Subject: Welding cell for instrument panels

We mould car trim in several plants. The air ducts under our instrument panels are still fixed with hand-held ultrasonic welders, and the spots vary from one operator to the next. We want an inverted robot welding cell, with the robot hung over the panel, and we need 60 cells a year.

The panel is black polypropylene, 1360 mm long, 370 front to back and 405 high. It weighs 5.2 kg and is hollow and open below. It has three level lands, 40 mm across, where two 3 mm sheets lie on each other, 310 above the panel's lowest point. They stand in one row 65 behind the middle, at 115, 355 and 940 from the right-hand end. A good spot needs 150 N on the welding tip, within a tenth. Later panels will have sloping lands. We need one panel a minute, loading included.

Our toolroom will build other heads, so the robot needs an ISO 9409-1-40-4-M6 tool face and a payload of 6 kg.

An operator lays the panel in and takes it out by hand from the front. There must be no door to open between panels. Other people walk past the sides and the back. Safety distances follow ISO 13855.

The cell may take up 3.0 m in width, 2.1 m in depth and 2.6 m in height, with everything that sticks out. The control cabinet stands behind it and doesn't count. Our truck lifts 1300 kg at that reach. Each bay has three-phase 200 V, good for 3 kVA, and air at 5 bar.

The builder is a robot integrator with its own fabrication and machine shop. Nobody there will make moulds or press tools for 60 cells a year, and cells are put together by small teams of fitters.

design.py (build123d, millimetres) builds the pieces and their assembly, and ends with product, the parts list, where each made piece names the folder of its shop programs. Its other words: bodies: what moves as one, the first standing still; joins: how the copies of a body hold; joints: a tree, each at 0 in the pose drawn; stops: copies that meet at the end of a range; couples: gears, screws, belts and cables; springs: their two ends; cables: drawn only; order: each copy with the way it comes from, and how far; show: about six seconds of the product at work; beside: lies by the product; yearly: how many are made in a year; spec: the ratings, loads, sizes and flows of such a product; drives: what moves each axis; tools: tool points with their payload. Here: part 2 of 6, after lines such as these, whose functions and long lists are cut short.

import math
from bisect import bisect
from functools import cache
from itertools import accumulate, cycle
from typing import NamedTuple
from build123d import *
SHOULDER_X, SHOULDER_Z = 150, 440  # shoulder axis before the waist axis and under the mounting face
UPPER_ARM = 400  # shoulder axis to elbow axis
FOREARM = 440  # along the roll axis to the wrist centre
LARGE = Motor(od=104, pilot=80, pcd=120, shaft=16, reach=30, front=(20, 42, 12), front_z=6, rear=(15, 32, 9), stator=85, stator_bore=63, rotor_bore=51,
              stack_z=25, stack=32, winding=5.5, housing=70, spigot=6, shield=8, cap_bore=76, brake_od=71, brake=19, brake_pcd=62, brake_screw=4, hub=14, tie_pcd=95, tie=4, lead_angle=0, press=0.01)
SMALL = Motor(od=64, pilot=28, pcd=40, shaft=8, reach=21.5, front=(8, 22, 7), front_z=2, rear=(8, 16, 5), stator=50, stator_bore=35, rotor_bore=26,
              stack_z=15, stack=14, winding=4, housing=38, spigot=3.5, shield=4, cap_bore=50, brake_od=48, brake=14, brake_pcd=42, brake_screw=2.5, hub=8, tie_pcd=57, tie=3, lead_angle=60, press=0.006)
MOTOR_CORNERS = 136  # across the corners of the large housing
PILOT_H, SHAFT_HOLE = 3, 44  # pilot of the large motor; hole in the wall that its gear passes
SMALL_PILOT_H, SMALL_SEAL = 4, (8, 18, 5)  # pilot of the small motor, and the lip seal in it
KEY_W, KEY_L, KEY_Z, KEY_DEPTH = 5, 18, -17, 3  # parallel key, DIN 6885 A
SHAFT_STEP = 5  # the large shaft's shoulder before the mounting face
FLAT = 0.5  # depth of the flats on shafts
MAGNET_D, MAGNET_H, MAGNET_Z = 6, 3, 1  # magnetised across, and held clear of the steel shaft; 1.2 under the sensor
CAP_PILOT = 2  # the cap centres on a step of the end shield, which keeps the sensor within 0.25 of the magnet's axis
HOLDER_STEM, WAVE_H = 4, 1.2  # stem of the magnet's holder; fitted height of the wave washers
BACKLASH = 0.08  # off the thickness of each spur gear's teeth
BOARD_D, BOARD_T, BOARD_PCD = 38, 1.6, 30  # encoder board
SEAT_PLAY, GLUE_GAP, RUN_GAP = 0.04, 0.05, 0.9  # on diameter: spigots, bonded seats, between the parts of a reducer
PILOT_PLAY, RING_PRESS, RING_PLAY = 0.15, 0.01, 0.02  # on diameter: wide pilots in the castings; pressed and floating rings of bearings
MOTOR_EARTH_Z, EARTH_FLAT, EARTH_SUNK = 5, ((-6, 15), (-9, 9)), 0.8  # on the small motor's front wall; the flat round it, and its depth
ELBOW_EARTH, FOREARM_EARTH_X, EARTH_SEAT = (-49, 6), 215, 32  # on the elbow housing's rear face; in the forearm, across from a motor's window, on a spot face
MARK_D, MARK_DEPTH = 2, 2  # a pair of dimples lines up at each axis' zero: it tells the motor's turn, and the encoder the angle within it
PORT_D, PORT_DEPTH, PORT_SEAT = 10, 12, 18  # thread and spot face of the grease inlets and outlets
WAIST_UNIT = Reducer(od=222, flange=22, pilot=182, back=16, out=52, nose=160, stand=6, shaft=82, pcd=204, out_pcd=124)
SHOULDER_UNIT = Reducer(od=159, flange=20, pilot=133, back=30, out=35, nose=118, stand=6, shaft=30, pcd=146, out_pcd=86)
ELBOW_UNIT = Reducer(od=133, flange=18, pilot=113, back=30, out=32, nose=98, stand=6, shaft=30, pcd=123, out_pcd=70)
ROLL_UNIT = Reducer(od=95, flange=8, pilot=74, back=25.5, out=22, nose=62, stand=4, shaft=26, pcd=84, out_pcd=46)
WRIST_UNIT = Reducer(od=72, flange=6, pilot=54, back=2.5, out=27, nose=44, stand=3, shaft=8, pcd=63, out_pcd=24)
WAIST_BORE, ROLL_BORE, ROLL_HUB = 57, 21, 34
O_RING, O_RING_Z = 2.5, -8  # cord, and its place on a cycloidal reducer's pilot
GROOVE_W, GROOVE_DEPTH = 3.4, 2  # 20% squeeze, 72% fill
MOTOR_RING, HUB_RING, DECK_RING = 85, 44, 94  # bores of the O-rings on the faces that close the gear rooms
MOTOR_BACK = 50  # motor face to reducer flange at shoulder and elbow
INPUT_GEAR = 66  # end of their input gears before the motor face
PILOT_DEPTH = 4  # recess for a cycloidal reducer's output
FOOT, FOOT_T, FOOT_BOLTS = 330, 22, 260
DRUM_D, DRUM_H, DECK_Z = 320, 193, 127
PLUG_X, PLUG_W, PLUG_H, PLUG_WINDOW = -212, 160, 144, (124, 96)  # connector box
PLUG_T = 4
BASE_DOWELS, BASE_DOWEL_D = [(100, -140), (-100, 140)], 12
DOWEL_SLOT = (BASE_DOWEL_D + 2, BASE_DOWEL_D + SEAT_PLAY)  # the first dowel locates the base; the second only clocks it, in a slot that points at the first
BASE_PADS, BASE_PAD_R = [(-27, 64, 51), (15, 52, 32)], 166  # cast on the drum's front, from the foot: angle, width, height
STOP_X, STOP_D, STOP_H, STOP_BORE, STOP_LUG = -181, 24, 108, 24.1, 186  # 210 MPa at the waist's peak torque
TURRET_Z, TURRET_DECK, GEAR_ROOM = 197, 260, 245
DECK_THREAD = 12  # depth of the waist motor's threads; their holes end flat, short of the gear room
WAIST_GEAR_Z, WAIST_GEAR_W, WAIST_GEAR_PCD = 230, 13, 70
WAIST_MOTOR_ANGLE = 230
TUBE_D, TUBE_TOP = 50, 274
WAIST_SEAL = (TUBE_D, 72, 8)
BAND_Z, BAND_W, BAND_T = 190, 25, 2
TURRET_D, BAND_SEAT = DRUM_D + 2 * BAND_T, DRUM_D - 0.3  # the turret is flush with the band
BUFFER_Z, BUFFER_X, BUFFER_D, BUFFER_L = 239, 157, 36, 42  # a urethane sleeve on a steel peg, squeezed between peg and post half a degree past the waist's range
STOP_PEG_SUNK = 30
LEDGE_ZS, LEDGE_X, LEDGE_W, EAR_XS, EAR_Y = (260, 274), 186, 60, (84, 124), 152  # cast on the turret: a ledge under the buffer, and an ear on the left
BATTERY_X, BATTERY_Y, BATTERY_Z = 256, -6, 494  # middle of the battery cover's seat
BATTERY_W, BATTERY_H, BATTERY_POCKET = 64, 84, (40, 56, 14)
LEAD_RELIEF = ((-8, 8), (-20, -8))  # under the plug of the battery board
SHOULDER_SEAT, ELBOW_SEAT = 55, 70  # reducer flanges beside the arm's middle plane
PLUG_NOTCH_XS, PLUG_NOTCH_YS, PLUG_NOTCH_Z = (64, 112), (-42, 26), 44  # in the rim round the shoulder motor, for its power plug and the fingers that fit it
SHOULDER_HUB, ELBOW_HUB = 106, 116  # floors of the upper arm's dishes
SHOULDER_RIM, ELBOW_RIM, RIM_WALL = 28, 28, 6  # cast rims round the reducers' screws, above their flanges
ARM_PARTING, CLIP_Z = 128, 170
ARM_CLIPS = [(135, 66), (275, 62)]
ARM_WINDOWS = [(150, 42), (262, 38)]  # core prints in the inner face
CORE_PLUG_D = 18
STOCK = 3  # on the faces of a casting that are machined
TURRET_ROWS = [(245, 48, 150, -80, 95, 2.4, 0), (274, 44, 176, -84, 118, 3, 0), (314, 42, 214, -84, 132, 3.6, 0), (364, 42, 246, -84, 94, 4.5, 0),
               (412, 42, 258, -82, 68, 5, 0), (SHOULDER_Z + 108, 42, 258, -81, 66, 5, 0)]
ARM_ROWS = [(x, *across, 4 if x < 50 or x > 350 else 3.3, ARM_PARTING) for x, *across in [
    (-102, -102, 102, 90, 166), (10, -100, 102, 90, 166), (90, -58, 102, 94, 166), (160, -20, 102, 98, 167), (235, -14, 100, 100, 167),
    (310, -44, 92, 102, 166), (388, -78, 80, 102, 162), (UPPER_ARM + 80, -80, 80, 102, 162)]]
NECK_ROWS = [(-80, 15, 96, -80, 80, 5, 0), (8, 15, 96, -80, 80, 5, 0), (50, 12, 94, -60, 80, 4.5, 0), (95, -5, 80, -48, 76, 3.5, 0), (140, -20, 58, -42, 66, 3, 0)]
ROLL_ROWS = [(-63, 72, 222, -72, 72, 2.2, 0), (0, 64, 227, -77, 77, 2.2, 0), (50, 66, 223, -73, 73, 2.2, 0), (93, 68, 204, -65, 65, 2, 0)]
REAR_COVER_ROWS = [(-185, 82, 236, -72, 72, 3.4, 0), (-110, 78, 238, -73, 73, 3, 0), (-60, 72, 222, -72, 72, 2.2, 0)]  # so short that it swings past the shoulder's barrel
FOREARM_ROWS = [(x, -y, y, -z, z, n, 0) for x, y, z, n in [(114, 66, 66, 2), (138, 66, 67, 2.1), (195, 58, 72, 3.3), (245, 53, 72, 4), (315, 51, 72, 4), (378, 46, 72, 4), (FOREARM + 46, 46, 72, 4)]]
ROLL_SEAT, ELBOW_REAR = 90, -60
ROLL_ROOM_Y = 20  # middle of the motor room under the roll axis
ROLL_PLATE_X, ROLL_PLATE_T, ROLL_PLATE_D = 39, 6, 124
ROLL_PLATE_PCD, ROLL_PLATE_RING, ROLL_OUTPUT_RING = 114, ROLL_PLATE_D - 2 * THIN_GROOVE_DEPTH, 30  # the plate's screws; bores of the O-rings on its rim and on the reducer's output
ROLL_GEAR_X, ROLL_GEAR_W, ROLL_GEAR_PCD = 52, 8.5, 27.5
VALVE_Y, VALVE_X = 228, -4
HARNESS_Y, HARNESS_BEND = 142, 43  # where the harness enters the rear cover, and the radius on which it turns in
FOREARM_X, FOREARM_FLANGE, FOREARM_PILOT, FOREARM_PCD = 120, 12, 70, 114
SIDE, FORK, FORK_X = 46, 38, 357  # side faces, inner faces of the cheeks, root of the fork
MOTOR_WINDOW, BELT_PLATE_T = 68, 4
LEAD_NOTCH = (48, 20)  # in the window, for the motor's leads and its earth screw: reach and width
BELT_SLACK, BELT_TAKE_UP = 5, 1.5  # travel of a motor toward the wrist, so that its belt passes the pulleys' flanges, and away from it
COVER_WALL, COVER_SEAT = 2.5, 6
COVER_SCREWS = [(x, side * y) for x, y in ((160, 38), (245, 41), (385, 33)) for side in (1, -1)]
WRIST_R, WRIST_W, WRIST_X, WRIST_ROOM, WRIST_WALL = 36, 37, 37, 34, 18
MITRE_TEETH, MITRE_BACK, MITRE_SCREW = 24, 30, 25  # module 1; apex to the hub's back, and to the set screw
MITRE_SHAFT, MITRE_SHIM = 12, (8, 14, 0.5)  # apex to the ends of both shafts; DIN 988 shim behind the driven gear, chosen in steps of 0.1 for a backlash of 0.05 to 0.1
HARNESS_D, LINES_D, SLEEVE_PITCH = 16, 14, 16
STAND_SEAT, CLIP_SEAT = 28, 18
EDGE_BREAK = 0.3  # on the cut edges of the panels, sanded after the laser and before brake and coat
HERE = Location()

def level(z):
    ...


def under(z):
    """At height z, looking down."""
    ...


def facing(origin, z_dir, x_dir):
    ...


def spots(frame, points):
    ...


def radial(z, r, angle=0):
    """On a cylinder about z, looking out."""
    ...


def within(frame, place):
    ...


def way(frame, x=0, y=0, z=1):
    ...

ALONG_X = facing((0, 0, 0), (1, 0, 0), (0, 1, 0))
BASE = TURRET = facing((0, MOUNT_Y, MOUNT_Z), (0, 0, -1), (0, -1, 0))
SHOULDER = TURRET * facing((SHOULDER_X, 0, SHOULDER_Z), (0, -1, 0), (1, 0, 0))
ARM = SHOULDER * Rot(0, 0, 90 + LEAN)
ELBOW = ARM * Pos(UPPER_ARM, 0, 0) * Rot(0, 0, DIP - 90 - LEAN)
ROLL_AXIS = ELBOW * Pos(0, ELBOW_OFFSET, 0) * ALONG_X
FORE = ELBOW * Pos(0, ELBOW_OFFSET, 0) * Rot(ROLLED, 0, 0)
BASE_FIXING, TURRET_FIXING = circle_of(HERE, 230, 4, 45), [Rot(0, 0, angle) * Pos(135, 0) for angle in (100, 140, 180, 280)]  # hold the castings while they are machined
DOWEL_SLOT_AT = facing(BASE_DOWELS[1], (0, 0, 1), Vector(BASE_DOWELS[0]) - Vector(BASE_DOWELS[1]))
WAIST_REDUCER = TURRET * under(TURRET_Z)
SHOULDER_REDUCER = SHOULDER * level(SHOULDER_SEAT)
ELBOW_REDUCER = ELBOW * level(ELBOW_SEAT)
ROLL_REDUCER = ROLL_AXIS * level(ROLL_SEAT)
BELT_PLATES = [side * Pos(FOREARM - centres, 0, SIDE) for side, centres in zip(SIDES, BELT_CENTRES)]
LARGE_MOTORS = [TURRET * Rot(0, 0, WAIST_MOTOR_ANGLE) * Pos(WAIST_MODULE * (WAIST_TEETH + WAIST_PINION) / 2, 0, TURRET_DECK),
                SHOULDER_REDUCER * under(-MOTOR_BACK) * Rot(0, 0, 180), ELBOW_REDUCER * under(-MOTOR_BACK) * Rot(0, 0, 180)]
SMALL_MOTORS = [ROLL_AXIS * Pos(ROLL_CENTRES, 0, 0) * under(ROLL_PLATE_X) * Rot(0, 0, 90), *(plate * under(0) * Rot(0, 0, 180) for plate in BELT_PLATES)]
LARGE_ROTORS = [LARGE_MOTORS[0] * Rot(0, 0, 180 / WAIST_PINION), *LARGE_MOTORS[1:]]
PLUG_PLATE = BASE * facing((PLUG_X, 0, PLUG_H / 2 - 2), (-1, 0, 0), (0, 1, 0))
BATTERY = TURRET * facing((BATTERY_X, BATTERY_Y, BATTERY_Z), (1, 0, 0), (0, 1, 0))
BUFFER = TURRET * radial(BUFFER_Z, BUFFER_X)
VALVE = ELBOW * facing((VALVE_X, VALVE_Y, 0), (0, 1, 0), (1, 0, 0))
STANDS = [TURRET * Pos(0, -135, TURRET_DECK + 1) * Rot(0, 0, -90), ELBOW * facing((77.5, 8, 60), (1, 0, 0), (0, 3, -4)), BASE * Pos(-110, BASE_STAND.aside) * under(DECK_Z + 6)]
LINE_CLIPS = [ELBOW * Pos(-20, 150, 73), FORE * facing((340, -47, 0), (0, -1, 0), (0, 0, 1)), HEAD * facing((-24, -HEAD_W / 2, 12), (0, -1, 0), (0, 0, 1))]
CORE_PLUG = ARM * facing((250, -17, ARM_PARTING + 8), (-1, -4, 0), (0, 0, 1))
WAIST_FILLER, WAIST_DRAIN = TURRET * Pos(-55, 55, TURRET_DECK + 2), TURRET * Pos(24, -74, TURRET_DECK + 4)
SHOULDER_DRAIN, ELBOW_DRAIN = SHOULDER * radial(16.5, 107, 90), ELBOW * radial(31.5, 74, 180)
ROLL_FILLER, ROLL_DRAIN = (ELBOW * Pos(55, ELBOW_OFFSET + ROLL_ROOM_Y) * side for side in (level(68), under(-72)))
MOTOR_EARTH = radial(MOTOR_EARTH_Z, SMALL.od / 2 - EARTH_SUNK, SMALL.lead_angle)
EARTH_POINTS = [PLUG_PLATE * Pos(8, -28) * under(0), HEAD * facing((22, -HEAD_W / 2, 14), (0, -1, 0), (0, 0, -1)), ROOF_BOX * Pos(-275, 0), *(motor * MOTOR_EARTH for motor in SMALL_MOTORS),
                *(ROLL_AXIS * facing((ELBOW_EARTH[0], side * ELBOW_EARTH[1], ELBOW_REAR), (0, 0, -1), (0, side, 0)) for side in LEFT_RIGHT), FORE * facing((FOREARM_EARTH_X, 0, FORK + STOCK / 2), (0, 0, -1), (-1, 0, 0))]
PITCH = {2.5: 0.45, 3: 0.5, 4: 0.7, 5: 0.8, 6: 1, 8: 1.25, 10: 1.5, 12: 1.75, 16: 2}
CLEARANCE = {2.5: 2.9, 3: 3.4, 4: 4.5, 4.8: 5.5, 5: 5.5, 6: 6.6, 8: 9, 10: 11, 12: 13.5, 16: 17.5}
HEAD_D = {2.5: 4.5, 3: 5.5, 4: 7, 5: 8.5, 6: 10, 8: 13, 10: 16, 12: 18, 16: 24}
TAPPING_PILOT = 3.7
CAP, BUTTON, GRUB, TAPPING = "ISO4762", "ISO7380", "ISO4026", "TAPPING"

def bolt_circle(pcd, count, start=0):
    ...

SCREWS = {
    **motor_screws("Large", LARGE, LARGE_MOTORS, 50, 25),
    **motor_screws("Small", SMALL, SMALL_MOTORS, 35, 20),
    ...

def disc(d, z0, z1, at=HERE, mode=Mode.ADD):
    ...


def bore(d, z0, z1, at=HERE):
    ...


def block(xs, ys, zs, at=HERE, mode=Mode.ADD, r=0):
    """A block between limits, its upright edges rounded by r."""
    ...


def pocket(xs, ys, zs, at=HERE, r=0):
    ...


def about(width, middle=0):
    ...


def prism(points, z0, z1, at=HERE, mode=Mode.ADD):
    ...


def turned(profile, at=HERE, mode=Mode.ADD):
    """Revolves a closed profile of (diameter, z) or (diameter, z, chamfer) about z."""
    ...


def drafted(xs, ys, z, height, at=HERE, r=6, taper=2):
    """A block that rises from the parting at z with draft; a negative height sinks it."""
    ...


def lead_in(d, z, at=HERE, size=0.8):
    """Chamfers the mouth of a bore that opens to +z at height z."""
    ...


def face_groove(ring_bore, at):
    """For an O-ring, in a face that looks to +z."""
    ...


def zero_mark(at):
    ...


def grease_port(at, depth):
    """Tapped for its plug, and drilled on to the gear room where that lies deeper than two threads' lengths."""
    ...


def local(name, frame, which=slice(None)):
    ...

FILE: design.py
def clearance(name, frame, which=slice(None), sunk=0):
    """Clearance holes for those screws in the piece that lies at frame, with counterbores for sunk heads."""
    s = SCREWS[name]
    bore(CLEARANCE[s.d], 1, -s.grip - 1, local(name, frame, which))
    if sunk:
        bore(math.ceil(HEAD_D[s.d] + 0.5), 0, sunk, local(name, frame, which))


def tapped(name, frame, which=slice(None), through=0):
    """Their threads, three pitches deeper than the screws reach, or through so much wall; plain holes where they have nuts."""
    s = SCREWS[name]
    bore(TAPPING_PILOT if s.kind == TAPPING else CLEARANCE[s.d] if s.nuts else s.d, 1 - s.grip, -s.grip - through - 1 if through else -s.length - 3 * PITCH[s.d], local(name, frame, which))


def first(count):
    return slice(0, count)


def gear_teeth(module, teeth, z0, z1):
    """An involute spur gear, 20 degrees, with a tooth on +x."""
    pitch = module * teeth / 2
    base, tip, root = pitch * math.cos(math.radians(20)), pitch + module + 0.05, pitch - 1.25 * module
    involute = lambda r: math.tan(a := math.acos(min(base / r, 1))) - a
    half = lambda r: (math.pi * module / 2 - BACKLASH) / (2 * pitch) + involute(pitch) - involute(r)
    spot = lambda r, a: (r * math.cos(a), r * math.sin(a))
    radii = [max(root, base), pitch, tip]
    step, edges = 2 * math.pi / teeth, []
    for a in (k * step for k in range(teeth)):
        for side in (-1, 1):
            edges.append(Edge.make_three_point_arc(*[spot(r, a + side * half(r)) for r in radii]))
            if root < base:
                edges.append(Edge.make_line(spot(root, a + side * half(root)), spot(base, a + side * half(base))))
        edges += [Edge.make_line(spot(tip, a - half(tip)), spot(tip, a + half(tip))), Edge.make_line(spot(root, a + half(root)), spot(root, a + step - half(root)))]
    extrude(level(z0) * Face(Wire(edges)), z1 - z0, dir=(0, 0, 1), mode=Mode.INTERSECT)


def tube(w, h, wall, length):
    """Hollow section to EN 10219, along z."""
    block(about(w), about(h), (0, length), r=2 * wall)
    pocket(about(w - 2 * wall), about(h - 2 * wall), (0, length), r=wall)


def bent(line, t, zs, at=HERE):
    """Sheet of thickness t along a middle line, with an inside radius of t at each corner."""
    with BuildSketch(Plane(at * level(zs[0]))) as strip:
        with BuildLine():
            FilletPolyline(*line, radius=1.5 * t)
        trace(line_width=t)
    extrude(strip.sketch, zs[1] - zs[0], dir=way(at))


def tray(w, h, depth, t, at=HERE, sides=(0, 90, 180, 270)):
    """A sheet w by h outside, on z = 0, with flanges up to depth at those sides (0 is +x) and open corners."""
    inner = [w - 4 * t, h - 4 * t]
    block(about(inner[0]), about(inner[1]), (0, t), at)
    for angle in sides:
        across, along = inner[::-1] if angle % 180 else inner
        edge = across / 2 + 1.5 * t
        bent([(edge - 4 * t, t / 2), (edge, t / 2), (edge, depth)], t, about(along - 2 * t), at * Rot(0, 0, angle) * Location(Plane.XZ))


def deburred(blank, t):
    """A piece of sheet with its outline and its openings broken on both sides, but for round holes and bend reliefs."""
    with BuildPart() as piece:
        add(blank)
        cuts = piece.faces().filter_by(lambda face: 2 * face.area / face.outer_wire().length < t)
        sides = set((piece.faces() - cuts).edges())
        chamfer([edge for edge in cuts.edges() if edge in sides and not edge.is_closed and edge.length > 2 * t], EDGE_BREAK)
    return piece.part


# ---------------------------------------------------------------- sculpted bodies
def section(x, y0, y1, z0, z1, n, mid, slope, side):
    """The outline across X at x: y0 to y1 wide at height mid, z0 to z1 high. n: 2 an ellipse, 3 full, 6 nearly square; (above, below) if they differ. Both halves lean in from mid by slope, the draft."""
    y, half, edges = (y0 + y1) / 2, (y1 - y0) / 2, []
    for high, power in zip((z1 - mid, z0 - mid), n if isinstance(n, tuple) else (n, n)):
        if abs(high) < 1e-6:
            edges.append(Edge.make_line((x, y1, mid), (x, y0, mid)))
            continue
        lean = min(slope * abs(high), 0.6 * half)
        turns = [k * math.pi / 400 for k in range(401)]
        rise = [abs(math.sin(t)) ** (2 / power) if 0 < k < 400 else 0 for k, t in enumerate(turns)]
        fine = [Vector(x, y + (half - lean * r) * math.copysign(abs(math.cos(t)) ** (2 / power), math.cos(t)), mid + high * r) for t, r in zip(turns, rise)]
        run = [0, *accumulate((b - a).length for a, b in zip(fine, fine[1:]))]
        spots = [(bisect(run, s := run[-1] * k / 12) - 1, s) for k in range(1, 12)]
        points = [fine[0], *(fine[i] + (fine[i + 1] - fine[i]) * ((s - run[i]) / (run[i + 1] - run[i])) for i, s in spots), fine[-1]]
        ways = [Vector(0, -lean, way * high).normalized() * (run[-1] / 12) for way in (1, -1)]
        edges.append(Edge.make_spline(points, ways, parameters=list(range(13)), scale=False))
    return Wire([edges[side < 0], Edge.make_line((x, y0, mid), (x, y1, mid))] if side else edges)


def rounded(s, depth, how):
    """Rows that close the end s over depth: a "dome", a barrel about "y" or "z" (which narrows at its tip, for draft), or "flat" with an edge of that radius."""
    x, y0, y1, z0, z1, n, mid = s
    y, out = (y0 + y1) / 2, []
    for f in (0.12, 0.2, 0.3, 0.4, 0.5, 0.6, 0.7, 0.8, 0.87, 0.93, 0.97, 0.99, 1):
        fy, fz = {"dome": (f, f), "y": (1, f), "z": (f, 1 - (1 - f) ** 4 * 1.3), "flat": (1, 1)}[how]
        edge = abs(depth) * (1 - f) * (how == "flat")
        out.append((x + depth * (1 - math.sqrt(1 - f * f)), y + (y0 - y) * fy + edge, y + (y1 - y) * fy - edge, mid + (z0 - mid) * fz + edge, mid + (z1 - mid) * fz - edge, n, mid))
    return out


def even(rows):
    """Rows at even steps, on curves that pass through the given ones and never overshoot them: a loft through uneven sections bulges."""
    flat = [(*r[:5], *(r[5] if isinstance(r[5], tuple) else (r[5], r[5])), r[6]) for r in rows]
    steps = [math.hypot(b[0] - a[0], max(abs(v - u) for u, v in zip(a[1:5], b[1:5]))) for a, b in zip(flat, flat[1:])]
    rates = [[(v - u) / h for u, v in zip(a, b)] for a, b, h in zip(flat, flat[1:], steps)]
    slopes = [rates[0], *([2 * p * q / (p + q) if p * q > 0 else 0 for p, q in zip(a, b)] for a, b in zip(rates, rates[1:])), rates[-1]]
    out, count = [], min(max(round(sum(steps) / 15), 20), 40)
    for i in range(count):
        s, k = i * sum(steps) / (count - 1), 0
        while k < len(steps) - 1 and s > steps[k]:
            s, k = s - steps[k], k + 1
        t, h = s / steps[k], steps[k]
        r = [(1 + 2 * t) * (1 - t) ** 2 * a + t * (1 - t) ** 2 * h * p + t * t * (3 - 2 * t) * b + t * t * (t - 1) * h * q for a, b, p, q in zip(flat[k], flat[k + 1], slopes[k], slopes[k + 1])]
        out.append((*r[:5], (r[5], r[6]), r[7]))
    return out


def laid(rows, wall, start, end, past):
    rows = [(*r[:5], r[5] if len(r) > 5 else 2.5, r[6] if len(r) > 6 else (r[3] + r[4]) / 2) for r in rows]
    if wall:
        slope = lambda k, i: (rows[min(k + 1, len(rows) - 1)][i] - rows[max(k - 1, 0)][i]) / (rows[min(k + 1, len(rows) - 1)][0] - rows[max(k - 1, 0)][0])
        rows = [(r[0], *(r[i] + wall * math.hypot(1, slope(k, i)) * (1 if i % 2 else -1) for i in range(1, 5)), *r[5:]) for k, r in enumerate(rows)]
    for way, how in ((1, start), (-1, end)):
        first, rest = (rows[0], rows[1:]) if way > 0 else (rows[-1], rows[-2::-1])
        first = (first[0] + way * (wall if how else -past * bool(wall)), *first[1:])
        rows = ((rounded(first, way * max(how[0] - wall, 1), how[1]) if how else [first]) + rest)[::way]
    return even(rows)


def body(rows, wall=0.0, start=None, end=None, side=0, past=1.0, draft=1.5, at=Plane.XY):
    """A smooth solid along X through rows (x, y0, y1, z0, z1, n, mid); n and mid may be left off; mid = z0 (a flat bottom) is for solid bodies with square or dome ends only.
    start, end: (depth, "dome", "y", "z" or "flat") closes that end inside the first or last x, round or with an edge radius, and the next row lies further in than depth; None cuts it square and leaves it open.
    With wall: the room inside, which runs past an open end. side: 1 or -1 gives only what lies above or below mid; a room then reaches 1 past it, so that a half shell is the one less the other. at: where X, Y and Z lie."""
    rows = [(*r[:6], r[6] - side * bool(wall)) for r in laid(rows, wall, start, end, past)]
    near = [(rows[max(k - 1, 0)], rows[min(k + 1, len(rows) - 1)]) for k in range(len(rows))]
    steep = [min(math.hypot(1, max(abs(b[1] - a[1]), abs(b[2] - a[2])) / (b[0] - a[0])), 4) for a, b in near]
    return Solid.make_loft([at * section(*r, math.tan(math.radians(draft)) * s, side) for r, s in zip(rows, steep)])


# ---------------------------------------------------------------- castings: the outer body as poured, and the room that its cores leave
def base_casting():
    with BuildPart() as casting:
        drafted(about(FOOT), about(FOOT), -STOCK, FOOT_T + 2 * STOCK, r=40)
        turned([(0, -STOCK), (DRUM_D + 2, -STOCK), (DRUM_D - 4, DRUM_H + STOCK), (0, DRUM_H + STOCK)])
        drafted((PLUG_X - STOCK - 2, -100), about(PLUG_W + 6), -STOCK, PLUG_H + 2 * STOCK, r=10, taper=1.1)
        drafted((STOP_X - 29, -140), about(64), -STOCK, STOP_LUG + STOCK, r=14, taper=1.1)
        for angle, width, height in BASE_PADS:
            drafted((DRUM_D / 2 - 14, BASE_PAD_R), about(width), -STOCK, height + STOCK, Rot(0, 0, angle), r=4)
        floor = TURRET_Z - WAIST_UNIT.out + PILOT_DEPTH
        turned([(0, floor), (190, floor), (204, floor - 6), (284, floor - 6), (294, floor), (298, DRUM_H + STOCK), (0, DRUM_H + STOCK)], mode=Mode.SUBTRACT)
    return casting.part


def base_room():
    with BuildPart() as room:  # for the cables, under the deck
        turned([(0, -STOCK), (292, -STOCK), (288, DECK_Z - 2), (278, DECK_Z + 4), (196, DECK_Z + 4), (180, DECK_Z - STOCK), (0, DECK_Z - STOCK)])
        block(about(PLUG_WINDOW[0]), about(PLUG_WINDOW[1]), (-90, 10), within(BASE, PLUG_PLATE), r=10)
    return room.part


def make_base():
    with BuildPart() as base:
        add(base_casting())
        add(base_room(), mode=Mode.SUBTRACT)
        bore(600, 0, -2 * STOCK)
        bore(600, DRUM_H, DRUM_H + 2 * STOCK)
        pocket((PLUG_X - 20, PLUG_X), about(200), (0, DRUM_H))
        bore(32, 0, 2 * STOCK, local("Base bolt", BASE))
        clearance("Base bolt", BASE)
        bore(BASE_DOWEL_D, 0, FOOT_T + STOCK, Pos(*BASE_DOWELS[0]))
        with BuildSketch(Plane(DOWEL_SLOT_AT)):
            SlotOverall(*DOWEL_SLOT)
        extrude(amount=FOOT_T + STOCK, mode=Mode.SUBTRACT)
        bore(160, DECK_Z, DECK_Z - 2 * STOCK)
        seat = TURRET_Z - WAIST_UNIT.out
        bore(WAIST_UNIT.nose, seat, seat + 10)
        lead_in(WAIST_UNIT.nose, seat + PILOT_DEPTH)
        clearance("Waist carrier screw", BASE)
        bore(TUBE_D, DECK_Z, seat)
        lead_in(TUBE_D, 0, under(DECK_Z))
        face_groove(DECK_RING, level(seat))
        bore(STOP_BORE, PLUG_H, STOP_LUG, Pos(STOP_X, 0))
        bore(10, PLUG_H, PLUG_H - 25, Pos(STOP_X, 0))
        bore(CLEARANCE[6], DECK_Z, seat + 5, BASE_FIXING)
        tapped("Connector plate screw", BASE)
        bore(STAND_SEAT, 0, 10, within(BASE, STANDS[2]))
        tapped("Stand screw", BASE, slice(2, 3), through=12)
        zero_mark(radial(BAND_Z - 6, DRUM_D / 2 - 2, 90))
    return base.part


def reducer_rim(unit, height, at):
    outer = unit.od + 2 + 2 * RIM_WALL
    turned([(0, 0), (outer + 8, 0), (outer, height, 1.5), (0, height)], at)


UPRIGHT = Plane((0, 0, 0), x_dir=(0, 0, 1), z_dir=(0, 1, 0))
TURRET_SHAPE = dict(end=(108, "z"), at=UPRIGHT)


@cache
def turret_casting():
    with BuildPart() as casting:
        disc(TURRET_D, TURRET_Z - 10, TURRET_DECK + 10)
        rim = TURRET_D / 2 + 1
        prism([(-rim, TURRET_Z - 2.5), (0, TURRET_Z - STOCK - 2.5), (rim, TURRET_Z - 2.5), (rim, TURRET_DECK + 2), (0, TURRET_DECK + 6), (-rim, TURRET_DECK + 2)],
              -rim, rim, Location(Plane.YZ), Mode.INTERSECT)
        add(body(TURRET_ROWS, **TURRET_SHAPE))
        for height in (BATTERY_Y + BATTERY_W / 2 + 2, BATTERY_Y - BATTERY_W / 2 - 2):
            drafted(about(BATTERY_H + 8, BATTERY_Z), (BATTERY_X - 70, BATTERY_X + STOCK + 1), 0, height, Location(UPRIGHT), r=8)
        reducer_rim(SHOULDER_UNIT, SHOULDER_RIM, within(TURRET, SHOULDER_REDUCER))
        for height in about(LEDGE_W):
            drafted(LEDGE_ZS, (LEDGE_X - 40, LEDGE_X), 0, height, Location(UPRIGHT), r=4)
        drafted((LEDGE_ZS[0] - 6, LEDGE_ZS[1] + 6), EAR_XS, 0, EAR_Y, Location(UPRIGHT), r=9)
    return casting.part

@cache
def turret_rooms():
    """The gear room with the pocket round it, the hollow of the column, and the way through the shoulder."""
    below = TURRET_Z - STOCK - 2.6
    with BuildPart() as gears:
        turned([(244, below), (294, below), (290, GEAR_ROOM - 2), (280, GEAR_ROOM + 4), (258, GEAR_ROOM + 4), (248, GEAR_ROOM - 2)])
        under_motor = Rot(0, 0, WAIST_MOTOR_ANGLE)
        pocket((40, 200), about(124), (GEAR_ROOM - 9, TURRET_DECK), under_motor)
        pocket((40, 200), about(52), (WAIST_GEAR_Z - 16, TURRET_DECK), under_motor)
        disc(SHAFT_HOLE - 2 * STOCK, WAIST_GEAR_Z - 7, GEAR_ROOM + 6, Pos(*tuple(within(TURRET, LARGE_MOTORS[0]).position)[:2]))
        block((70, 100), about(20), (WAIST_GEAR_Z - 7, GEAR_ROOM - 4), under_motor)
        pocket((100, 200), about(50), (below - 1, TURRET_DECK))
        disc(WAIST_UNIT.pilot - 2 * STOCK, below, GEAR_ROOM - STOCK)
    with BuildPart() as column:
        add(body(TURRET_ROWS, 9, **TURRET_SHAPE))
        block((0, 300), about(300), (TURRET_DECK + 4, SHOULDER_Z - 62), mode=Mode.INTERSECT)
        bore(180, -200, 200, within(TURRET, SHOULDER))
        for height in (32, -32):
            drafted((TURRET_DECK + 22, TURRET_DECK + 76), (12, 70), 0, height, Location(UPRIGHT), r=10)
    motor, wall = SHOULDER_SEAT - MOTOR_BACK - STOCK, SHOULDER_SEAT - SHOULDER_UNIT.back - 1 + STOCK
    pilot, case = SHOULDER_UNIT.pilot - 2 * STOCK, SHOULDER_UNIT.od + 2 - 2 * STOCK
    with BuildPart() as shoulder:
        turned([(0, -125), (150, -125), (156, motor), (38, motor), (38, wall), (pilot, wall), (pilot, SHOULDER_SEAT + STOCK), (case, SHOULDER_SEAT + STOCK), (case - 3, 110), (0, 110)],
               within(TURRET, SHOULDER))
    return gears.part, column.part, shoulder.part


def reducer_seat(unit, at):
    """Bores for a cycloidal reducer's pilot and flange, and for the pilot of the motor behind it."""
    bore(unit.pilot, 0, -unit.back - 1, at)
    bore(unit.od + 2, 0, 40, at)
    lead_in(unit.pilot, 0, at)
    motor_seat(at * under(-MOTOR_BACK), MOTOR_BACK)


def motor_seat(at, depth):
    bore(LARGE.pilot, 0, -PILOT_H - 1, at)
    lead_in(LARGE.pilot, 0, at)
    bore(SHAFT_HOLE, 0, -depth, at)


MOTOR_PAD = about(LARGE.od + 4)


def make_turret():
    waist_motor, shoulder_motor = (within(TURRET, motor) for motor in LARGE_MOTORS[:2])
    with BuildPart() as turret:
        add(turret_casting())
        add(turret_rooms(), mode=Mode.SUBTRACT)
        bore(400, TURRET_Z, TURRET_Z - 10)
        turned([(BAND_SEAT, BAND_Z), (400, BAND_Z), (400, BAND_Z + BAND_W + 0.5), (BAND_SEAT, BAND_Z + BAND_W + 0.5)], mode=Mode.SUBTRACT)
        bore(WAIST_UNIT.pilot, TURRET_Z, GEAR_ROOM)
        lead_in(WAIST_UNIT.pilot, 0, under(TURRET_Z))
        bore(WAIST_SEAL[1], GEAR_ROOM, GEAR_ROOM + WAIST_SEAL[2])
        lead_in(WAIST_SEAL[1], 0, under(GEAR_ROOM))
        bore(TUBE_D + 6, GEAR_ROOM, TURRET_DECK + 10)
        pocket(MOTOR_PAD, MOTOR_PAD, (0, 10), waist_motor, r=12)
        motor_seat(waist_motor, TURRET_DECK - WAIST_GEAR_Z + 10)
        bore(MOTOR_CORNERS + 6, 0, 10, shoulder_motor)
        pocket(PLUG_NOTCH_XS, PLUG_NOTCH_YS, (PLUG_NOTCH_Z, LARGE.length), shoulder_motor)
        reducer_seat(SHOULDER_UNIT, within(TURRET, SHOULDER_REDUCER))
        bore(SCREWS["Large motor screw"].d, 1 - LARGE.housing, -LARGE.housing - DECK_THREAD, local("Large motor screw", TURRET, first(4)))
        tapped("Large motor screw", TURRET, slice(4, 8))
        bore(PORT_SEAT, 0, 10, within(TURRET, WAIST_FILLER))
        for port, depth in ((WAIST_FILLER, 18), (WAIST_DRAIN, 20), (SHOULDER_DRAIN, 88)):
            grease_port(within(TURRET, port), depth)
        bore(BUFFER_D + 2, 0, 30, within(TURRET, BUFFER))
        bore(STOP_BORE, 0, -STOP_PEG_SUNK, within(TURRET, BUFFER))
        bore(10, -STOP_PEG_SUNK, -STOP_PEG_SUNK - 22, within(TURRET, BUFFER))
        bore(STAND_SEAT, 0, 10, within(TURRET, STANDS[0]))
        tapped("Stand screw", TURRET, first(1), through=12)
        zero_mark(within(TURRET, SHOULDER) * radial(50, 104))
        bore(CLEARANCE[6], GEAR_ROOM, TURRET_DECK + 8, TURRET_FIXING)
        battery = within(TURRET, BATTERY)
        pocket(about(BATTERY_W + 8), about(BATTERY_H + 12), (0, 10), battery, r=10)
        pocket(about(BATTERY_POCKET[0]), about(BATTERY_POCKET[1]), (-BATTERY_POCKET[2], 0), battery, r=6)
        pocket(*LEAD_RELIEF, (-BATTERY_POCKET[2] - 3, 0), battery, r=5)
        for name in ("Waist case screw", "Shoulder case screw", "Band screw", "Blanking screw", "Battery cover screw", "Battery board screw"):
            tapped(name, TURRET)
    return turret.part


ARM_SHAPE = dict(start=(102, "z"), end=(80, "z"))
HUBS = [(HERE, SHOULDER_UNIT, SHOULDER_SEAT, SHOULDER_HUB, 146), (Pos(UPPER_ARM, 0), ELBOW_UNIT, ELBOW_SEAT, ELBOW_HUB, 110)]  # last: diameter of the dish


@cache
def upper_arm_casting():
    with BuildPart() as casting:
        add(body(ARM_ROWS, **ARM_SHAPE))
        for at, unit, seat, floor, dish in HUBS:
            pad = seat + unit.out - PILOT_DEPTH - STOCK
            turned([(0, pad), (unit.nose + 20, pad), (unit.nose + 28, floor), (0, floor)], at)
            turned([(0, floor + STOCK), (dish - 8, floor + STOCK), (dish, floor + STOCK + 4), (dish + 16, CLIP_Z), (0, CLIP_Z)], at, Mode.SUBTRACT)
        for at in spots(HERE, ARM_CLIPS):
            turned([(0, CLIP_Z - 22), (30, CLIP_Z - 22), (24, CLIP_Z + STOCK), (0, CLIP_Z + STOCK)], at)
    return casting.part


@cache
def upper_arm_room():
    with BuildPart() as room:
        add(body(ARM_ROWS, 7, **ARM_SHAPE))
        block((66, UPPER_ARM - 52), about(300), (0, 200), mode=Mode.INTERSECT)
        for at, _, _, _, dish in HUBS:
            bore(dish + 30, 0, 200, at)
        bore(24, CLIP_Z - 20, 200, spots(HERE, ARM_CLIPS))
        for at in spots(HERE, ARM_WINDOWS):
            turned([(0, 70), (42, 70), (46, ARM_PARTING), (0, ARM_PARTING)], at)
    return room.part


def make_upper_arm():
    with BuildPart() as arm:
        add(upper_arm_casting())
        add(upper_arm_room(), mode=Mode.SUBTRACT)
        for at, unit, seat, floor, dish in HUBS:
            face = seat + unit.out
            bore(unit.nose + 30, face - PILOT_DEPTH, face - 20, at)
            bore(unit.nose, face, face - PILOT_DEPTH, at)
            lead_in(unit.nose, 0, at * under(face - PILOT_DEPTH))
            bore(unit.out_pcd + 26, floor, floor + 2 * STOCK, at)
            bore(8, face, floor, at * Pos(unit.out_pcd / 2, 0))  # dowel
            bore(10, face, floor, at)  # grease plug
            face_groove(HUB_RING, at * under(face))
        bore(30, CLIP_Z, CLIP_Z + 10, spots(HERE, ARM_CLIPS))
        bore(CLEARANCE[6], ARM_PARTING, CLIP_Z, spots(HERE, ARM_WINDOWS))  # hold the casting while it is machined
        clearance("Shoulder hub screw", ARM)
        clearance("Elbow hub screw", ARM)
        tapped("Clip screw", ARM)
        bore(CORE_PLUG_D, 5, -14, within(ARM, CORE_PLUG))
        zero_mark(radial(116, 101, 270))
        zero_mark(Pos(UPPER_ARM, 0) * radial(120, 79, 90))
    return arm.part


ROLL_LINE = within(ELBOW, ROLL_AXIS)
ROLL_ROOM = ROLL_LINE * Pos(ROLL_ROOM_Y, 0)


@cache
def elbow_casting():
    top = ELBOW_SEAT + ELBOW_RIM
    with BuildPart() as casting:
        reducer_rim(ELBOW_UNIT, ELBOW_RIM + 2, within(ELBOW, ELBOW_REDUCER))
        prism([(-90, 0), (90, 0), (90, top - 2), (0, top), (-90, top - 2)], -90, 90, Location(Plane.XZ), Mode.INTERSECT)  # draft across the rim
        add(body(ROLL_ROWS, draft=0))
        add(body(NECK_ROWS, start=(80, "y"), at=Plane((0, 0, 0), x_dir=(0, 1, 0), z_dir=(1, 0, 0))))
        for height in (VALVE_X + 44, VALVE_X - 44):  # pad for the valve
            drafted((VALVE_Y - 16, VALVE_Y + STOCK + 1), about(50), 0, height, ALONG_X, r=5)
    return casting.part


@cache
def elbow_rooms():
    """The motor and gear room on the roll axis, and the way through the elbow."""
    seat, gears = ROLL_PLATE_X + ROLL_PLATE_T - STOCK, ROLL_SEAT - ROLL_UNIT.back
    with BuildPart() as roll:
        turned([(0, ELBOW_REAR - 30), (126, ELBOW_REAR - 30), (127.5, ELBOW_REAR - STOCK), (126, seat - 16), (ROLL_PLATE_D - 2 * STOCK, seat - 12), (ROLL_PLATE_D - 2 * STOCK, seat), (107, seat), (106, gears), (0, gears)], ROLL_ROOM)
        turned([(0, seat), (ROLL_UNIT.pilot - 2 * STOCK, seat), (ROLL_UNIT.pilot - 3 * STOCK - 1, ROLL_SEAT + 30), (0, ROLL_SEAT + 30)], ROLL_LINE)
    wall, pilot, case = ELBOW_SEAT - ELBOW_UNIT.back - 1 + STOCK, ELBOW_UNIT.pilot - 2 * STOCK, ELBOW_UNIT.od + 2 - 2 * STOCK
    with BuildPart() as elbow:
        turned([(0, -11), (38, -10), (38, wall), (pilot, wall), (pilot, ELBOW_SEAT + STOCK), (case, ELBOW_SEAT + STOCK), (case, 125), (0, 128)])
    return roll.part, elbow.part


def make_elbow_housing():
    with BuildPart() as housing:
        add(elbow_casting())
        add(elbow_rooms(), mode=Mode.SUBTRACT)
        bore(160, ELBOW_REAR, ELBOW_REAR - 10, ROLL_ROOM)
        bore(160, ROLL_SEAT, ROLL_SEAT + 10, ROLL_LINE)
        bore(ROLL_PLATE_D, 0, ROLL_PLATE_X + ROLL_PLATE_T, ROLL_ROOM)
        bore(ROLL_UNIT.pilot, ROLL_SEAT - ROLL_UNIT.back - 1, ROLL_SEAT, ROLL_LINE)
        lead_in(ROLL_UNIT.pilot, ROLL_SEAT, ROLL_LINE)
        pocket(MOTOR_PAD, MOTOR_PAD, (0, 20), within(ELBOW, LARGE_MOTORS[2]), r=12)
        reducer_seat(ELBOW_UNIT, within(ELBOW, ELBOW_REDUCER))
        pocket(about(100), about(60), (0, 10), within(ELBOW, VALVE))
        tapped("Large motor screw", ELBOW, slice(8, 12))
        for name in ("Elbow case screw", "Roll case screw", "Roll plate screw", "Rear cover screw", "Valve screw"):
            tapped(name, ELBOW)
        bore(PORT_SEAT, 0, 10, [within(ELBOW, port) for port in (ELBOW_DRAIN, ROLL_FILLER)])
        for port, depth in ((ELBOW_DRAIN, 55), (ROLL_FILLER, 17), (ROLL_DRAIN, 21)):
            grease_port(within(ELBOW, port), depth)
        bore(STAND_SEAT, 0, 10, within(ELBOW, STANDS[1]))
        tapped("Stand screw", ELBOW, slice(1, 2))
        tapped("Earth screw", ELBOW, slice(6, 8))
        bore(CLIP_SEAT, 0, 10, within(ELBOW, LINE_CLIPS[0]))
        tapped("Line clip screw", ELBOW, first(1), through=11)
        zero_mark(radial(68, 80, 180))
        zero_mark(ROLL_LINE * radial(ROLL_SEAT - 6, 66, 90))
    return housing.part


FOREARM_SHAPE = dict(end=(46, "z"))


@cache
def forearm_skin(wall=0):
    return body(FOREARM_ROWS, wall, **FOREARM_SHAPE)


@cache
def forearm_casting():
    rear, neck, side = FOREARM_X - STOCK, FOREARM_X + FOREARM_FLANGE + STOCK, SIDE + STOCK
    half = [(rear, 75), (neck - 1, 75), (neck, side), (FOREARM + 60, side)]
    with BuildPart() as casting:
        add(forearm_skin())
        prism([(rear - 2, 0), *half, *[(x, -z) for x, z in half[::-1]]], -80, 80, Location(Plane.XZ), Mode.INTERSECT)
    return casting.part


@cache
def forearm_rooms():
    """The motor room with its three openings, and the gap of the fork."""
    with BuildPart() as motors:
        add(forearm_skin(7))
        block((FOREARM_X + FOREARM_FLANGE + 4, FORK_X - 8), about(2 * FORK), about(200), Location(Plane.XZ), Mode.INTERSECT, r=8)
        turned([(0, FOREARM_X - 32), (FOREARM_PILOT - 2 * STOCK, FOREARM_X - 30), (FOREARM_PILOT - 2 * STOCK, FOREARM_X + 30), (0, FOREARM_X + 30)], ALONG_X)
        for plate in (within(FORE, place) for place in BELT_PLATES):
            for x in (0, BELT_SLACK):
                turned([(0, -20), (MOTOR_WINDOW + 1, -20), (MOTOR_WINDOW - 1.5, 28), (0, 28)], plate * Pos(x, 0))
            drafted((0, LEAD_NOTCH[0]), about(LEAD_NOTCH[1]), -12, 39, plate * Rot(0, 0, 180 - SMALL.lead_angle), taper=1.5)
    with BuildPart() as fork:
        block((FORK_X, FOREARM + 80), about(2 * (FORK - STOCK)), about(140), Location(Plane.XZ), r=6)
    return motors.part, fork.part


def make_forearm():
    with BuildPart() as forearm:
        add(forearm_casting())
        add(forearm_rooms(), mode=Mode.SUBTRACT)
        bore(200, FOREARM_X, FOREARM_X - 10, ALONG_X)
        bore(FOREARM_PILOT, FOREARM_X, FOREARM_X + FOREARM_FLANGE + 6, ALONG_X)
        lead_in(FOREARM_PILOT, 0, ALONG_X * under(FOREARM_X))
        pocket((FORK_X + 8, FOREARM + 80), about(2 * FORK), about(140), Location(Plane.XZ), r=10)
        for side in (HERE, Rot(180, 0, 0)):
            pocket((FOREARM_X + FOREARM_FLANGE, FOREARM + 60), about(200), (SIDE, 80), side)
            bore(WRIST_UNIT.pilot, FORK - 1, SIDE, side * Pos(FOREARM, 0))
            lead_in(WRIST_UNIT.pilot, SIDE, side * Pos(FOREARM, 0), 0.5)
        clearance("Forearm screw", FORE)
        for name in ("Belt plate screw", "Bend case screw", "Cheek screw", "Side cover screw"):
            tapped(name, FORE, through=SIDE - FORK + 1)
        bore(CLIP_SEAT, 0, 10, within(FORE, LINE_CLIPS[1]))
        tapped("Line clip screw", FORE, slice(1, 2), through=6)
        bore(EARTH_SEAT, 0, 2, within(FORE, EARTH_POINTS[8]))
        tapped("Earth screw", FORE, slice(8, 9), through=SIDE - FORK)
        zero_mark(Pos(FOREARM, 0) * radial((SIDE + FORK) / 2, 43.5, 90))
    return forearm.part


# ---------------------------------------------------------------- covers
def make_side_cover():
    seats = spots(level(SIDE), COVER_SCREWS)
    with BuildPart() as room:
        add(forearm_skin(COVER_WALL))
        bore(12, -1, 40, seats)
    with BuildPart() as cover:
        add(forearm_skin())
        add(room.part, mode=Mode.SUBTRACT)
        block((FOREARM_X + FOREARM_FLANGE + 0.5, FOREARM + 60), about(200), (SIDE, 80), mode=Mode.INTERSECT)
        clearance("Side cover screw", FORE, first(len(COVER_SCREWS)), sunk=30)
    return cover.part


HARNESS_HOLE = facing((REAR_COVER_ROWS[0][0], HARNESS_Y, 0), (-1, 0, 0), (0, 1, 0))
COVER_GROMMET = (LINES_D, 25.3, 7)


def make_rear_cover():
    shape, seats = dict(start=(40, "flat"), draft=0), [place * Pos(1.5, 0) for place in local("Rear cover screw", ELBOW)]
    with BuildPart() as room:
        add(body(REAR_COVER_ROWS, 3, **shape))
        bore(19, -COVER_SEAT - 2, 200, seats)
        for seat in seats[1:3]:
            pocket((0, 30), about(19), (-COVER_SEAT - 2, 200), seat)
    with BuildPart() as cover:
        add(body(REAR_COVER_ROWS, **shape))
        add(room.part, mode=Mode.SUBTRACT)
        bore(13, 0, 200, seats)
        for seat in seats[1:3]:  # the lower two lie in open grooves
            pocket((0, 30), about(13), (0, 200), seat)
        clearance("Rear cover screw", ELBOW)
        bore(COVER_GROMMET[1] - 0.3, 2, -8, HARNESS_HOLE)
    return cover.part


def make_battery_cover():
    with BuildPart() as cover:
        block(about(BATTERY_W), about(BATTERY_H), (0, 16), r=12)
        fillet(cover.faces().sort_by(Axis.Z)[-1].edges(), 6)
        pocket(about(BATTERY_POCKET[0] + 8), about(BATTERY_POCKET[1]), (0, 13), r=6)
        pocket((0, BATTERY_W), about(5), (0, 4))  # way for the lead
        clearance("Battery cover screw", BATTERY, sunk=12)
    return cover.part


def make_waist_band():
    with BuildPart() as band:
        disc(DRUM_D + 2 * BAND_T, 0, BAND_W)
        bore(DRUM_D, 0, BAND_W)
        pocket((-DRUM_D, 0), about(1), (0, BAND_W))  # open seam
        clearance("Band screw", TURRET * level(BAND_Z))
        bore(MARK_D, 1, -BAND_T - 1, radial(5, TURRET_D / 2, 90))
    return band.part


# motor power, signals and the two ultrasonic feeds each have a connector of their own kind
PLUGS, PLUG_THREADS, AIR_INLET, COAX_PLUGS = [(-30, 18), (34, 18)], (40, 32), (46, -28), [(-46, -28), (-20, -28)]


def make_connector_plate():
    with BuildPart() as plate:
        block(about(PLUG_W - 4), about(PLUG_H - 12), (0, PLUG_T), r=6)
        for at, d in zip(spots(HERE, PLUGS), PLUG_THREADS):
            bore(d + 0.5, 0, PLUG_T, at)
        bore(12.5, 0, PLUG_T, spots(HERE, [AIR_INLET, *COAX_PLUGS]))
        clearance("Connector plate screw", PLUG_PLATE)
        tapped("Earth screw", PLUG_PLATE, first(1), through=PLUG_T)
    return plate.part


# ---------------------------------------------------------------- servo motors
def lead_places(m):
    """Where the power lead leaves the housing, and the brake and encoder lead the cap."""
    return [radial(z, m.od / 2, m.lead_angle) for z in (m.stack_z + m.stack + m.winding - 2, m.tail + (-2 if m is LARGE else 1))]


def lead_hole(m, at):
    bore(12 if m is LARGE else 6.5, 1, -16 if m is LARGE else -9, at)  # the large motor has M12 x 1 sockets, the small one grommets


def motor_housing(m, outside, nose):
    """Seats for the stator, on its rim, and for the front bearing; nose is the profile of the bore before that bearing."""
    bearing, width, end, seat = m.front[1] - RING_PRESS, m.front[2], m.housing, m.stator + GLUE_GAP
    turned([*nose, (bearing, m.front_z), (bearing, m.front_z + width, 0.5), (m.stator - 2.4, m.front_z + width), (m.stator - 2.4, m.stack_z), (seat, m.stack_z),
            (seat, end, 0.6), (outside, end, 0.5), (outside, 0, 0.5), (m.pilot - SEAT_PLAY, 0), (m.pilot - SEAT_PLAY, nose[0][1], 0.5)])
    lead_hole(m, lead_places(m)[0])


MOTOR_SEAL = (20, 35, 7)


def large_motor_blank():
    lip = MOTOR_SEAL[2] - PILOT_H
    with BuildPart() as housing:
        motor_housing(LARGE, MOTOR_CORNERS, [(MOTOR_SEAL[1], -PILOT_H, 0.5), (MOTOR_SEAL[1], lip), (31, lip), (31, LARGE.front_z)])
        block(about(LARGE.od), about(LARGE.od), (-PILOT_H, LARGE.housing), mode=Mode.INTERSECT)
        clearance("Large motor screw", LARGE_MOTORS[0], first(4))
        tapped("Large tie screw", LARGE_MOTORS[0], first(4))
    return housing.part


def make_large_motor_housing():
    with BuildPart() as housing:
        add(large_motor_blank())
        face_groove(MOTOR_RING, under(0))
    return housing.part


def make_small_motor_housing():
    lip = SMALL_SEAL[2] - SMALL_PILOT_H
    with BuildPart() as housing:
        motor_housing(SMALL, SMALL.od, [(SMALL_SEAL[1], -SMALL_PILOT_H, 0.5), (SMALL_SEAL[1], lip), (16, lip), (16, SMALL.front_z)])
        tapped("Roll motor screw", SMALL_MOTORS[0], through=SMALL.front_z + SMALL.front[2])
        tapped("Small tie screw", SMALL_MOTORS[0], first(4))
        pocket(*EARTH_FLAT, (0, 1), MOTOR_EARTH)
        tapped("Earth screw", SMALL_MOTORS[0], slice(3, 4))
    return housing.part


def end_shield(size, m, at):
    """The rear bearing floats in it against a wave washer; the brake's disc rubs on its back."""
    bearing, width, start = m.rear[1] + RING_PLAY, m.rear[2] + WAVE_H, m.housing - m.spigot
    pilot, rim = m.cap_bore - SEAT_PLAY, m.brake_z - CAP_PILOT
    with BuildPart() as shield:
        turned([(bearing, start, 0.5), (m.stator, start, 0.5), (m.stator, m.housing), (m.od, m.housing), (m.od, rim), (pilot, rim), (pilot, m.brake_z, 0.3),
                (m.rear[1] - 3, m.brake_z), (m.rear[1] - 3, start + width), (bearing, start + width)])
        clearance(f"{size} tie screw", at, first(4))
        tapped(f"{size} brake screw", at, first(3), through=m.spigot + m.shield)
    return shield.part


def make_large_end_shield():
    return end_shield("Large", LARGE, LARGE_MOTORS[0])


def make_small_end_shield():
    return end_shield("Small", SMALL, SMALL_MOTORS[0])


def motor_cap(size, m, at):
    room, rim, relief = m.cap_bore, m.brake_z - CAP_PILOT, BOARD_PCD - 7
    with BuildPart() as cap:
        turned([(room, rim, 0.5), (m.od, rim, 0.5), (m.od, m.length, 0.8), (0, m.length), (0, m.floor + 1), (relief, m.floor + 1), (relief, m.floor), (room, m.floor)])
        clearance(f"{size} tie screw", at, first(4))
        tapped(f"{size} board screw", at, first(2), through=m.length - m.floor)
        lead_hole(m, lead_places(m)[1])
    return cap.part


def make_large_motor_cap():
    return motor_cap("Large", LARGE, LARGE_MOTORS[0])


def make_small_motor_cap():
    return motor_cap("Small", SMALL, SMALL_MOTORS[0])


def shaft_flat(d, zs):
    pocket((d / 2 - FLAT, d), about(d), zs)


def motor_shaft(m, nose):
    """From the front bearing back: shoulder, collar and seat of the rotor, rear bearing, brake hub, and the socket for the magnet's holder."""
    collar, seat = m.stack_z - 2, m.rotor_bore - GLUE_GAP
    front, rear, end = m.front_z + m.front[2], m.housing - m.spigot, m.stack_z + m.stack + 2
    hub_end, journal = m.tail - 6, m.rear[0] + m.press
    turned([(0, -m.reach), *nose, (m.front[0] + m.press, front), (m.front[0] + 4, front), (m.front[0] + 4, collar - 2), (m.rotor_bore + 4, collar - 2), (m.rotor_bore + 4, collar), (seat, collar),
            (seat, end, 0.5), (m.rear[0] + 2.5, end), (m.rear[0] + 2.5, rear), (journal, rear), (journal, rear + m.rear[2] + 1), (m.hub - SEAT_PLAY, rear + m.rear[2] + 1.5),
            (m.hub - SEAT_PLAY, hub_end), (m.hub - 2 * FLAT - 0.2, hub_end + 1), (m.hub - 2 * FLAT - 0.2, m.shaft_end), (0, m.shaft_end)])
    bore(HOLDER_STEM + GLUE_GAP, m.shaft_end, m.shaft_end - 2.5)
    shaft_flat(m.hub, (m.brake_z - 0.5, m.tail))


def make_large_motor_shaft():
    end = LARGE.shaft - SEAT_PLAY / 2
    with BuildPart() as shaft:
        motor_shaft(LARGE, [(end, -LARGE.reach, 0.5), (end, -SHAFT_STEP), (LARGE.front[0] + LARGE.press, -SHAFT_STEP, 0.5)])
        with BuildSketch(Plane(radial(KEY_Z, LARGE.shaft / 2))):
            SlotOverall(KEY_L, KEY_W)
        extrude(amount=-KEY_DEPTH, mode=Mode.SUBTRACT)
        tapped("Pinion screw", LARGE_ROTORS[0])
    return shaft.part


def make_small_motor_shaft():
    end = SMALL.shaft - SEAT_PLAY / 2
    with BuildPart() as shaft:
        motor_shaft(SMALL, [(end, -SMALL.reach, 0.5), (end, 0), (SMALL.front[0] + SMALL.press, 0.5)])
        shaft_flat(SMALL.shaft, (-SMALL.reach, -5))
    return shaft.part


def make_magnet_holder():
    cup, rim = MAGNET_D + GLUE_GAP, MAGNET_Z + MAGNET_H - 0.5
    with BuildPart() as holder:
        turned([(0, -2.3), (HOLDER_STEM, -2.3, 0.3), (HOLDER_STEM, 0), (8, 0), (8, rim), (cup, rim), (cup, MAGNET_Z), (0, MAGNET_Z)])
    return holder.part


def wave_washer(m):
    return ring(m.rear[1] - 3, m.rear[1] - 0.3, WAVE_H)


def make_encoder_board():
    with BuildPart() as board:
        disc(BOARD_D, 0, BOARD_T)
        bore(2.7, 0, BOARD_T, bolt_circle(BOARD_PCD, 2))
    return board.part


BATTERY_BOARD = (34, 50)


def make_battery_board():
    with BuildPart() as board:
        block(about(BATTERY_BOARD[0]), about(BATTERY_BOARD[1]), (0, BOARD_T), r=3)
        bore(2.7, 1, -BOARD_T - 1, local("Battery board screw", BATTERY * level(-BATTERY_POCKET[2])))
    return board.part


def stator_stack(m):
    with BuildPart() as stack:
        turned([(m.stator_bore, 0), (m.stator, 0), (m.stator, m.stack), (m.stator_bore, m.stack)])
        with Locations(level(m.stack / 2)), PolarLocations(m.stator_bore / 2, 12):
            Box(2.4, 1.2, m.stack, mode=Mode.SUBTRACT)  # slot mouths
    return stack.part


def stator_windings(m):
    outer, inner, edge = m.stator - 4.4, m.stator_bore + 2.6, 0.3 * m.winding
    with BuildPart() as windings:
        for end in (under(0), level(m.stack)):
            turned([(inner, 0), (outer, 0), (outer, m.winding, edge), (inner, m.winding, edge)], end)
    return windings.part


def magnet_rotor(m):
    outer, length = m.stator_bore - 1.2, m.stack + 4
    with BuildPart() as rotor:
        turned([(m.rotor_bore, 0), (outer, 0), (outer, length), (m.rotor_bore, length)])
        with Locations(level(length / 2)), PolarLocations(outer / 2, 10):
            Box(4, 0.6, length, mode=Mode.SUBTRACT)  # between the magnets
    return rotor.part


def brake_sizes(m):
    """Thickness of disc and armature, diameter of the hub, diameter of the sleeves."""
    return m.brake / 7, m.hub + 5, m.brake_screw + 2


def brake_body(m):
    disc_t, hub, sleeve = brake_sizes(m)
    with BuildPart() as coil:
        turned([(hub + 1, 2 * disc_t + 0.15), (m.brake_od, 2 * disc_t + 0.15), (m.brake_od, m.brake, 0.5), (hub + 1, m.brake)])
        disc(sleeve, 0, 2 * disc_t + 1, bolt_circle(m.brake_pcd, 3, 90))
        bore(m.brake_screw + 0.3, 0, m.brake, bolt_circle(m.brake_pcd, 3, 90))
    return coil.part


def brake_armature(m):
    disc_t, hub, sleeve = brake_sizes(m)
    with BuildPart() as plate:
        disc(m.brake_pcd + 2, disc_t, 2 * disc_t)
        bore(hub + 1, 0, m.brake)
        bore(sleeve + 0.2, 0, m.brake, bolt_circle(m.brake_pcd, 3, 90))
    return plate.part


def brake_disc(m):
    disc_t, hub, sleeve = brake_sizes(m)
    with BuildPart() as rotor:
        disc(m.brake_pcd - sleeve - 2, 0, disc_t)
        disc(hub, 0, m.brake / 2)
        bore(m.hub, 0, m.brake)
        block((m.hub / 2 - FLAT + 0.02, m.hub / 2 + 1), about(m.hub / 2 + 1), (0, m.brake / 2))  # drives on the shaft's flat
    return rotor.part


# ---------------------------------------------------------------- reducers
def o_ring_root(unit):
    return unit.pilot - 2 * GROOVE_DEPTH


def pilot_groove(unit, pilot):
    near, far = about(GROOVE_W, O_RING_Z)
    return [(pilot, near), (o_ring_root(unit), near), (o_ring_root(unit), far), (pilot, far)]


def cycloidal_case(unit, name, at):
    """The pin ring lies between the two main bearings."""
    top, room, ring, pilot = unit.out - unit.stand, unit.nose + RUN_GAP, unit.nose - 16, unit.pilot - PILOT_PLAY
    with BuildPart() as case:
        turned([(room, -unit.back), (pilot, -unit.back, 0.8), *pilot_groove(unit, pilot), (pilot, 0), (unit.od, 0, 0.5), (unit.od, unit.flange, 0.5), (unit.pilot, unit.flange), (unit.pilot, top, 0.8),
                (room, top), (room, unit.out - 22), (ring, unit.out - 22), (ring, 13 - unit.back), (room, 13 - unit.back)])
        if unit is WAIST_UNIT:  # its end plate carries the input sleeve
            turned([(WAIST_GEAR_PCD + RUN_GAP, -unit.back - 4), (unit.pilot - 10, -unit.back - 4), (unit.pilot - 10, -unit.back), (WAIST_GEAR_PCD + RUN_GAP, -unit.back)])
        clearance(name, at)
    return case.part

def cycloidal_carrier(unit, name, at):
    waist, hole, gap = unit.nose - 16 - RUN_GAP, unit.shaft + RUN_GAP, RUN_GAP / 3
    with BuildPart() as carrier:
        turned([(hole, 1 - unit.back), (unit.nose, 1 - unit.back), (unit.nose, 13 - unit.back - gap), (waist, 13 - unit.back - gap), (waist, unit.out - 22 + gap),
                (unit.nose - PILOT_PLAY, unit.out - 22 + gap), (unit.nose - PILOT_PLAY, unit.out, 0.8), (hole, unit.out)])
        tapped(name, at)
        if unit is not WAIST_UNIT:
            bore(8, unit.out, unit.out - 10, Pos(unit.out_pcd / 2, 0))  # dowel
    return carrier.part


def waist_input():
    top, seat = TURRET_Z - WAIST_GEAR_Z - 2, about(4 + 2 * RUN_GAP / 3, -WAIST_UNIT.back - 2)
    journal = [(WAIST_UNIT.shaft, seat[0]), (WAIST_GEAR_PCD, seat[0]), (WAIST_GEAR_PCD, seat[1]), (WAIST_UNIT.shaft, seat[1])]
    with BuildPart() as sleeve:
        turned([(WAIST_BORE, top), (WAIST_UNIT.shaft, top, 0.5), *journal, (WAIST_UNIT.shaft, WAIST_UNIT.out - 6), (WAIST_BORE, WAIST_UNIT.out - 6)])
        tapped("Waist gear screw", WAIST_REDUCER)
    return sleeve.part


def keyway(z0, z1):
    bore(LARGE.shaft, z0, z1)
    pocket((0, LARGE.shaft / 2 + KEY_W - KEY_DEPTH + 0.3), about(KEY_W), (z0, z1))


def input_gear():
    with BuildPart() as gear:
        turned([(5.5, -INPUT_GEAR), (20, -INPUT_GEAR, 1), (20, -LARGE.reach - 12), (SHOULDER_UNIT.shaft, -LARGE.reach - 7), (SHOULDER_UNIT.shaft, -SHAFT_STEP, 0.5), (5.5, -SHAFT_STEP)])
        keyway(-LARGE.reach - 1, -SHAFT_STEP)
    return gear.part


def strain_wave_case(unit):
    top, room, hole = unit.out - unit.stand, unit.nose + RUN_GAP, unit.shaft + RUN_GAP
    floor, pilot = unit.out - 14, unit.pilot - SEAT_PLAY
    groove = pilot_groove(unit, pilot) * (unit is ROLL_UNIT)
    with BuildPart() as case:
        turned([(hole, -unit.back), (pilot, -unit.back, 0.5), *groove, (pilot, 0), (unit.od, 0), (unit.od, unit.flange), (pilot, unit.flange), (pilot, top, 0.5),
                (room, top), (room, floor), (hole, floor)])
        bore(4.5 if unit is ROLL_UNIT else 3.4, 0, unit.flange, bolt_circle(unit.pcd, 6 if unit is ROLL_UNIT else 12, 30))
    return case.part


def strain_wave_output(unit, name, at):
    with BuildPart() as output:
        floor = unit.out - 14 + RUN_GAP / 3
        turned([(0, floor), (unit.nose - SEAT_PLAY, floor), (unit.nose - SEAT_PLAY, unit.out, 0.5), (0, unit.out)])
        if unit is ROLL_UNIT:
            bore(unit.shaft + RUN_GAP, floor, unit.out)
            face_groove(ROLL_OUTPUT_RING, level(unit.out))
        tapped(name, at)
    return output.part


def roll_input():
    end, step = ROLL_GEAR_X + ROLL_GEAR_W - 2 - ROLL_SEAT, -ROLL_UNIT.back - 0.4
    with BuildPart() as shaft:
        turned([(ROLL_BORE, end), (ROLL_HUB, end, 0.3), (ROLL_HUB, step), (ROLL_UNIT.shaft, step), (ROLL_UNIT.shaft, ROLL_UNIT.out - 1), (ROLL_BORE, ROLL_UNIT.out - 1)])
        tapped("Roll gear screw", ROLL_REDUCER)
    return shaft.part


def bend_input():
    with BuildPart() as shaft:
        turned([(0, -15.5), (WRIST_UNIT.shaft, -15.5, 0.4), (WRIST_UNIT.shaft, WRIST_UNIT.out - 14), (0, WRIST_UNIT.out - 14)])
        shaft_flat(WRIST_UNIT.shaft, (-16, -4))
    return shaft.part


def flange_input():
    """Its collar backs the mitre gear, through the shim, against the thrust of the mesh."""
    d, end, collar, case = WRIST_UNIT.shaft, MITRE_SHAFT - WRIST_X, MITRE_BACK + MITRE_SHIM[2] - WRIST_X, -WRIST_UNIT.back - 0.4
    with BuildPart() as shaft:
        turned([(0, end), (d, end, 0.4), (d, collar), (MITRE_SHIM[1], collar), (MITRE_SHIM[1], case), (d, case), (d, WRIST_UNIT.out - 14), (0, WRIST_UNIT.out - 14)])
        shaft_flat(d, (end, MITRE_BACK - 1 - WRIST_X))
    return shaft.part


# ---------------------------------------------------------------- gears, belts and the turned pieces of the joints
def tip_diameter(module, teeth):
    return module * (teeth + 2)
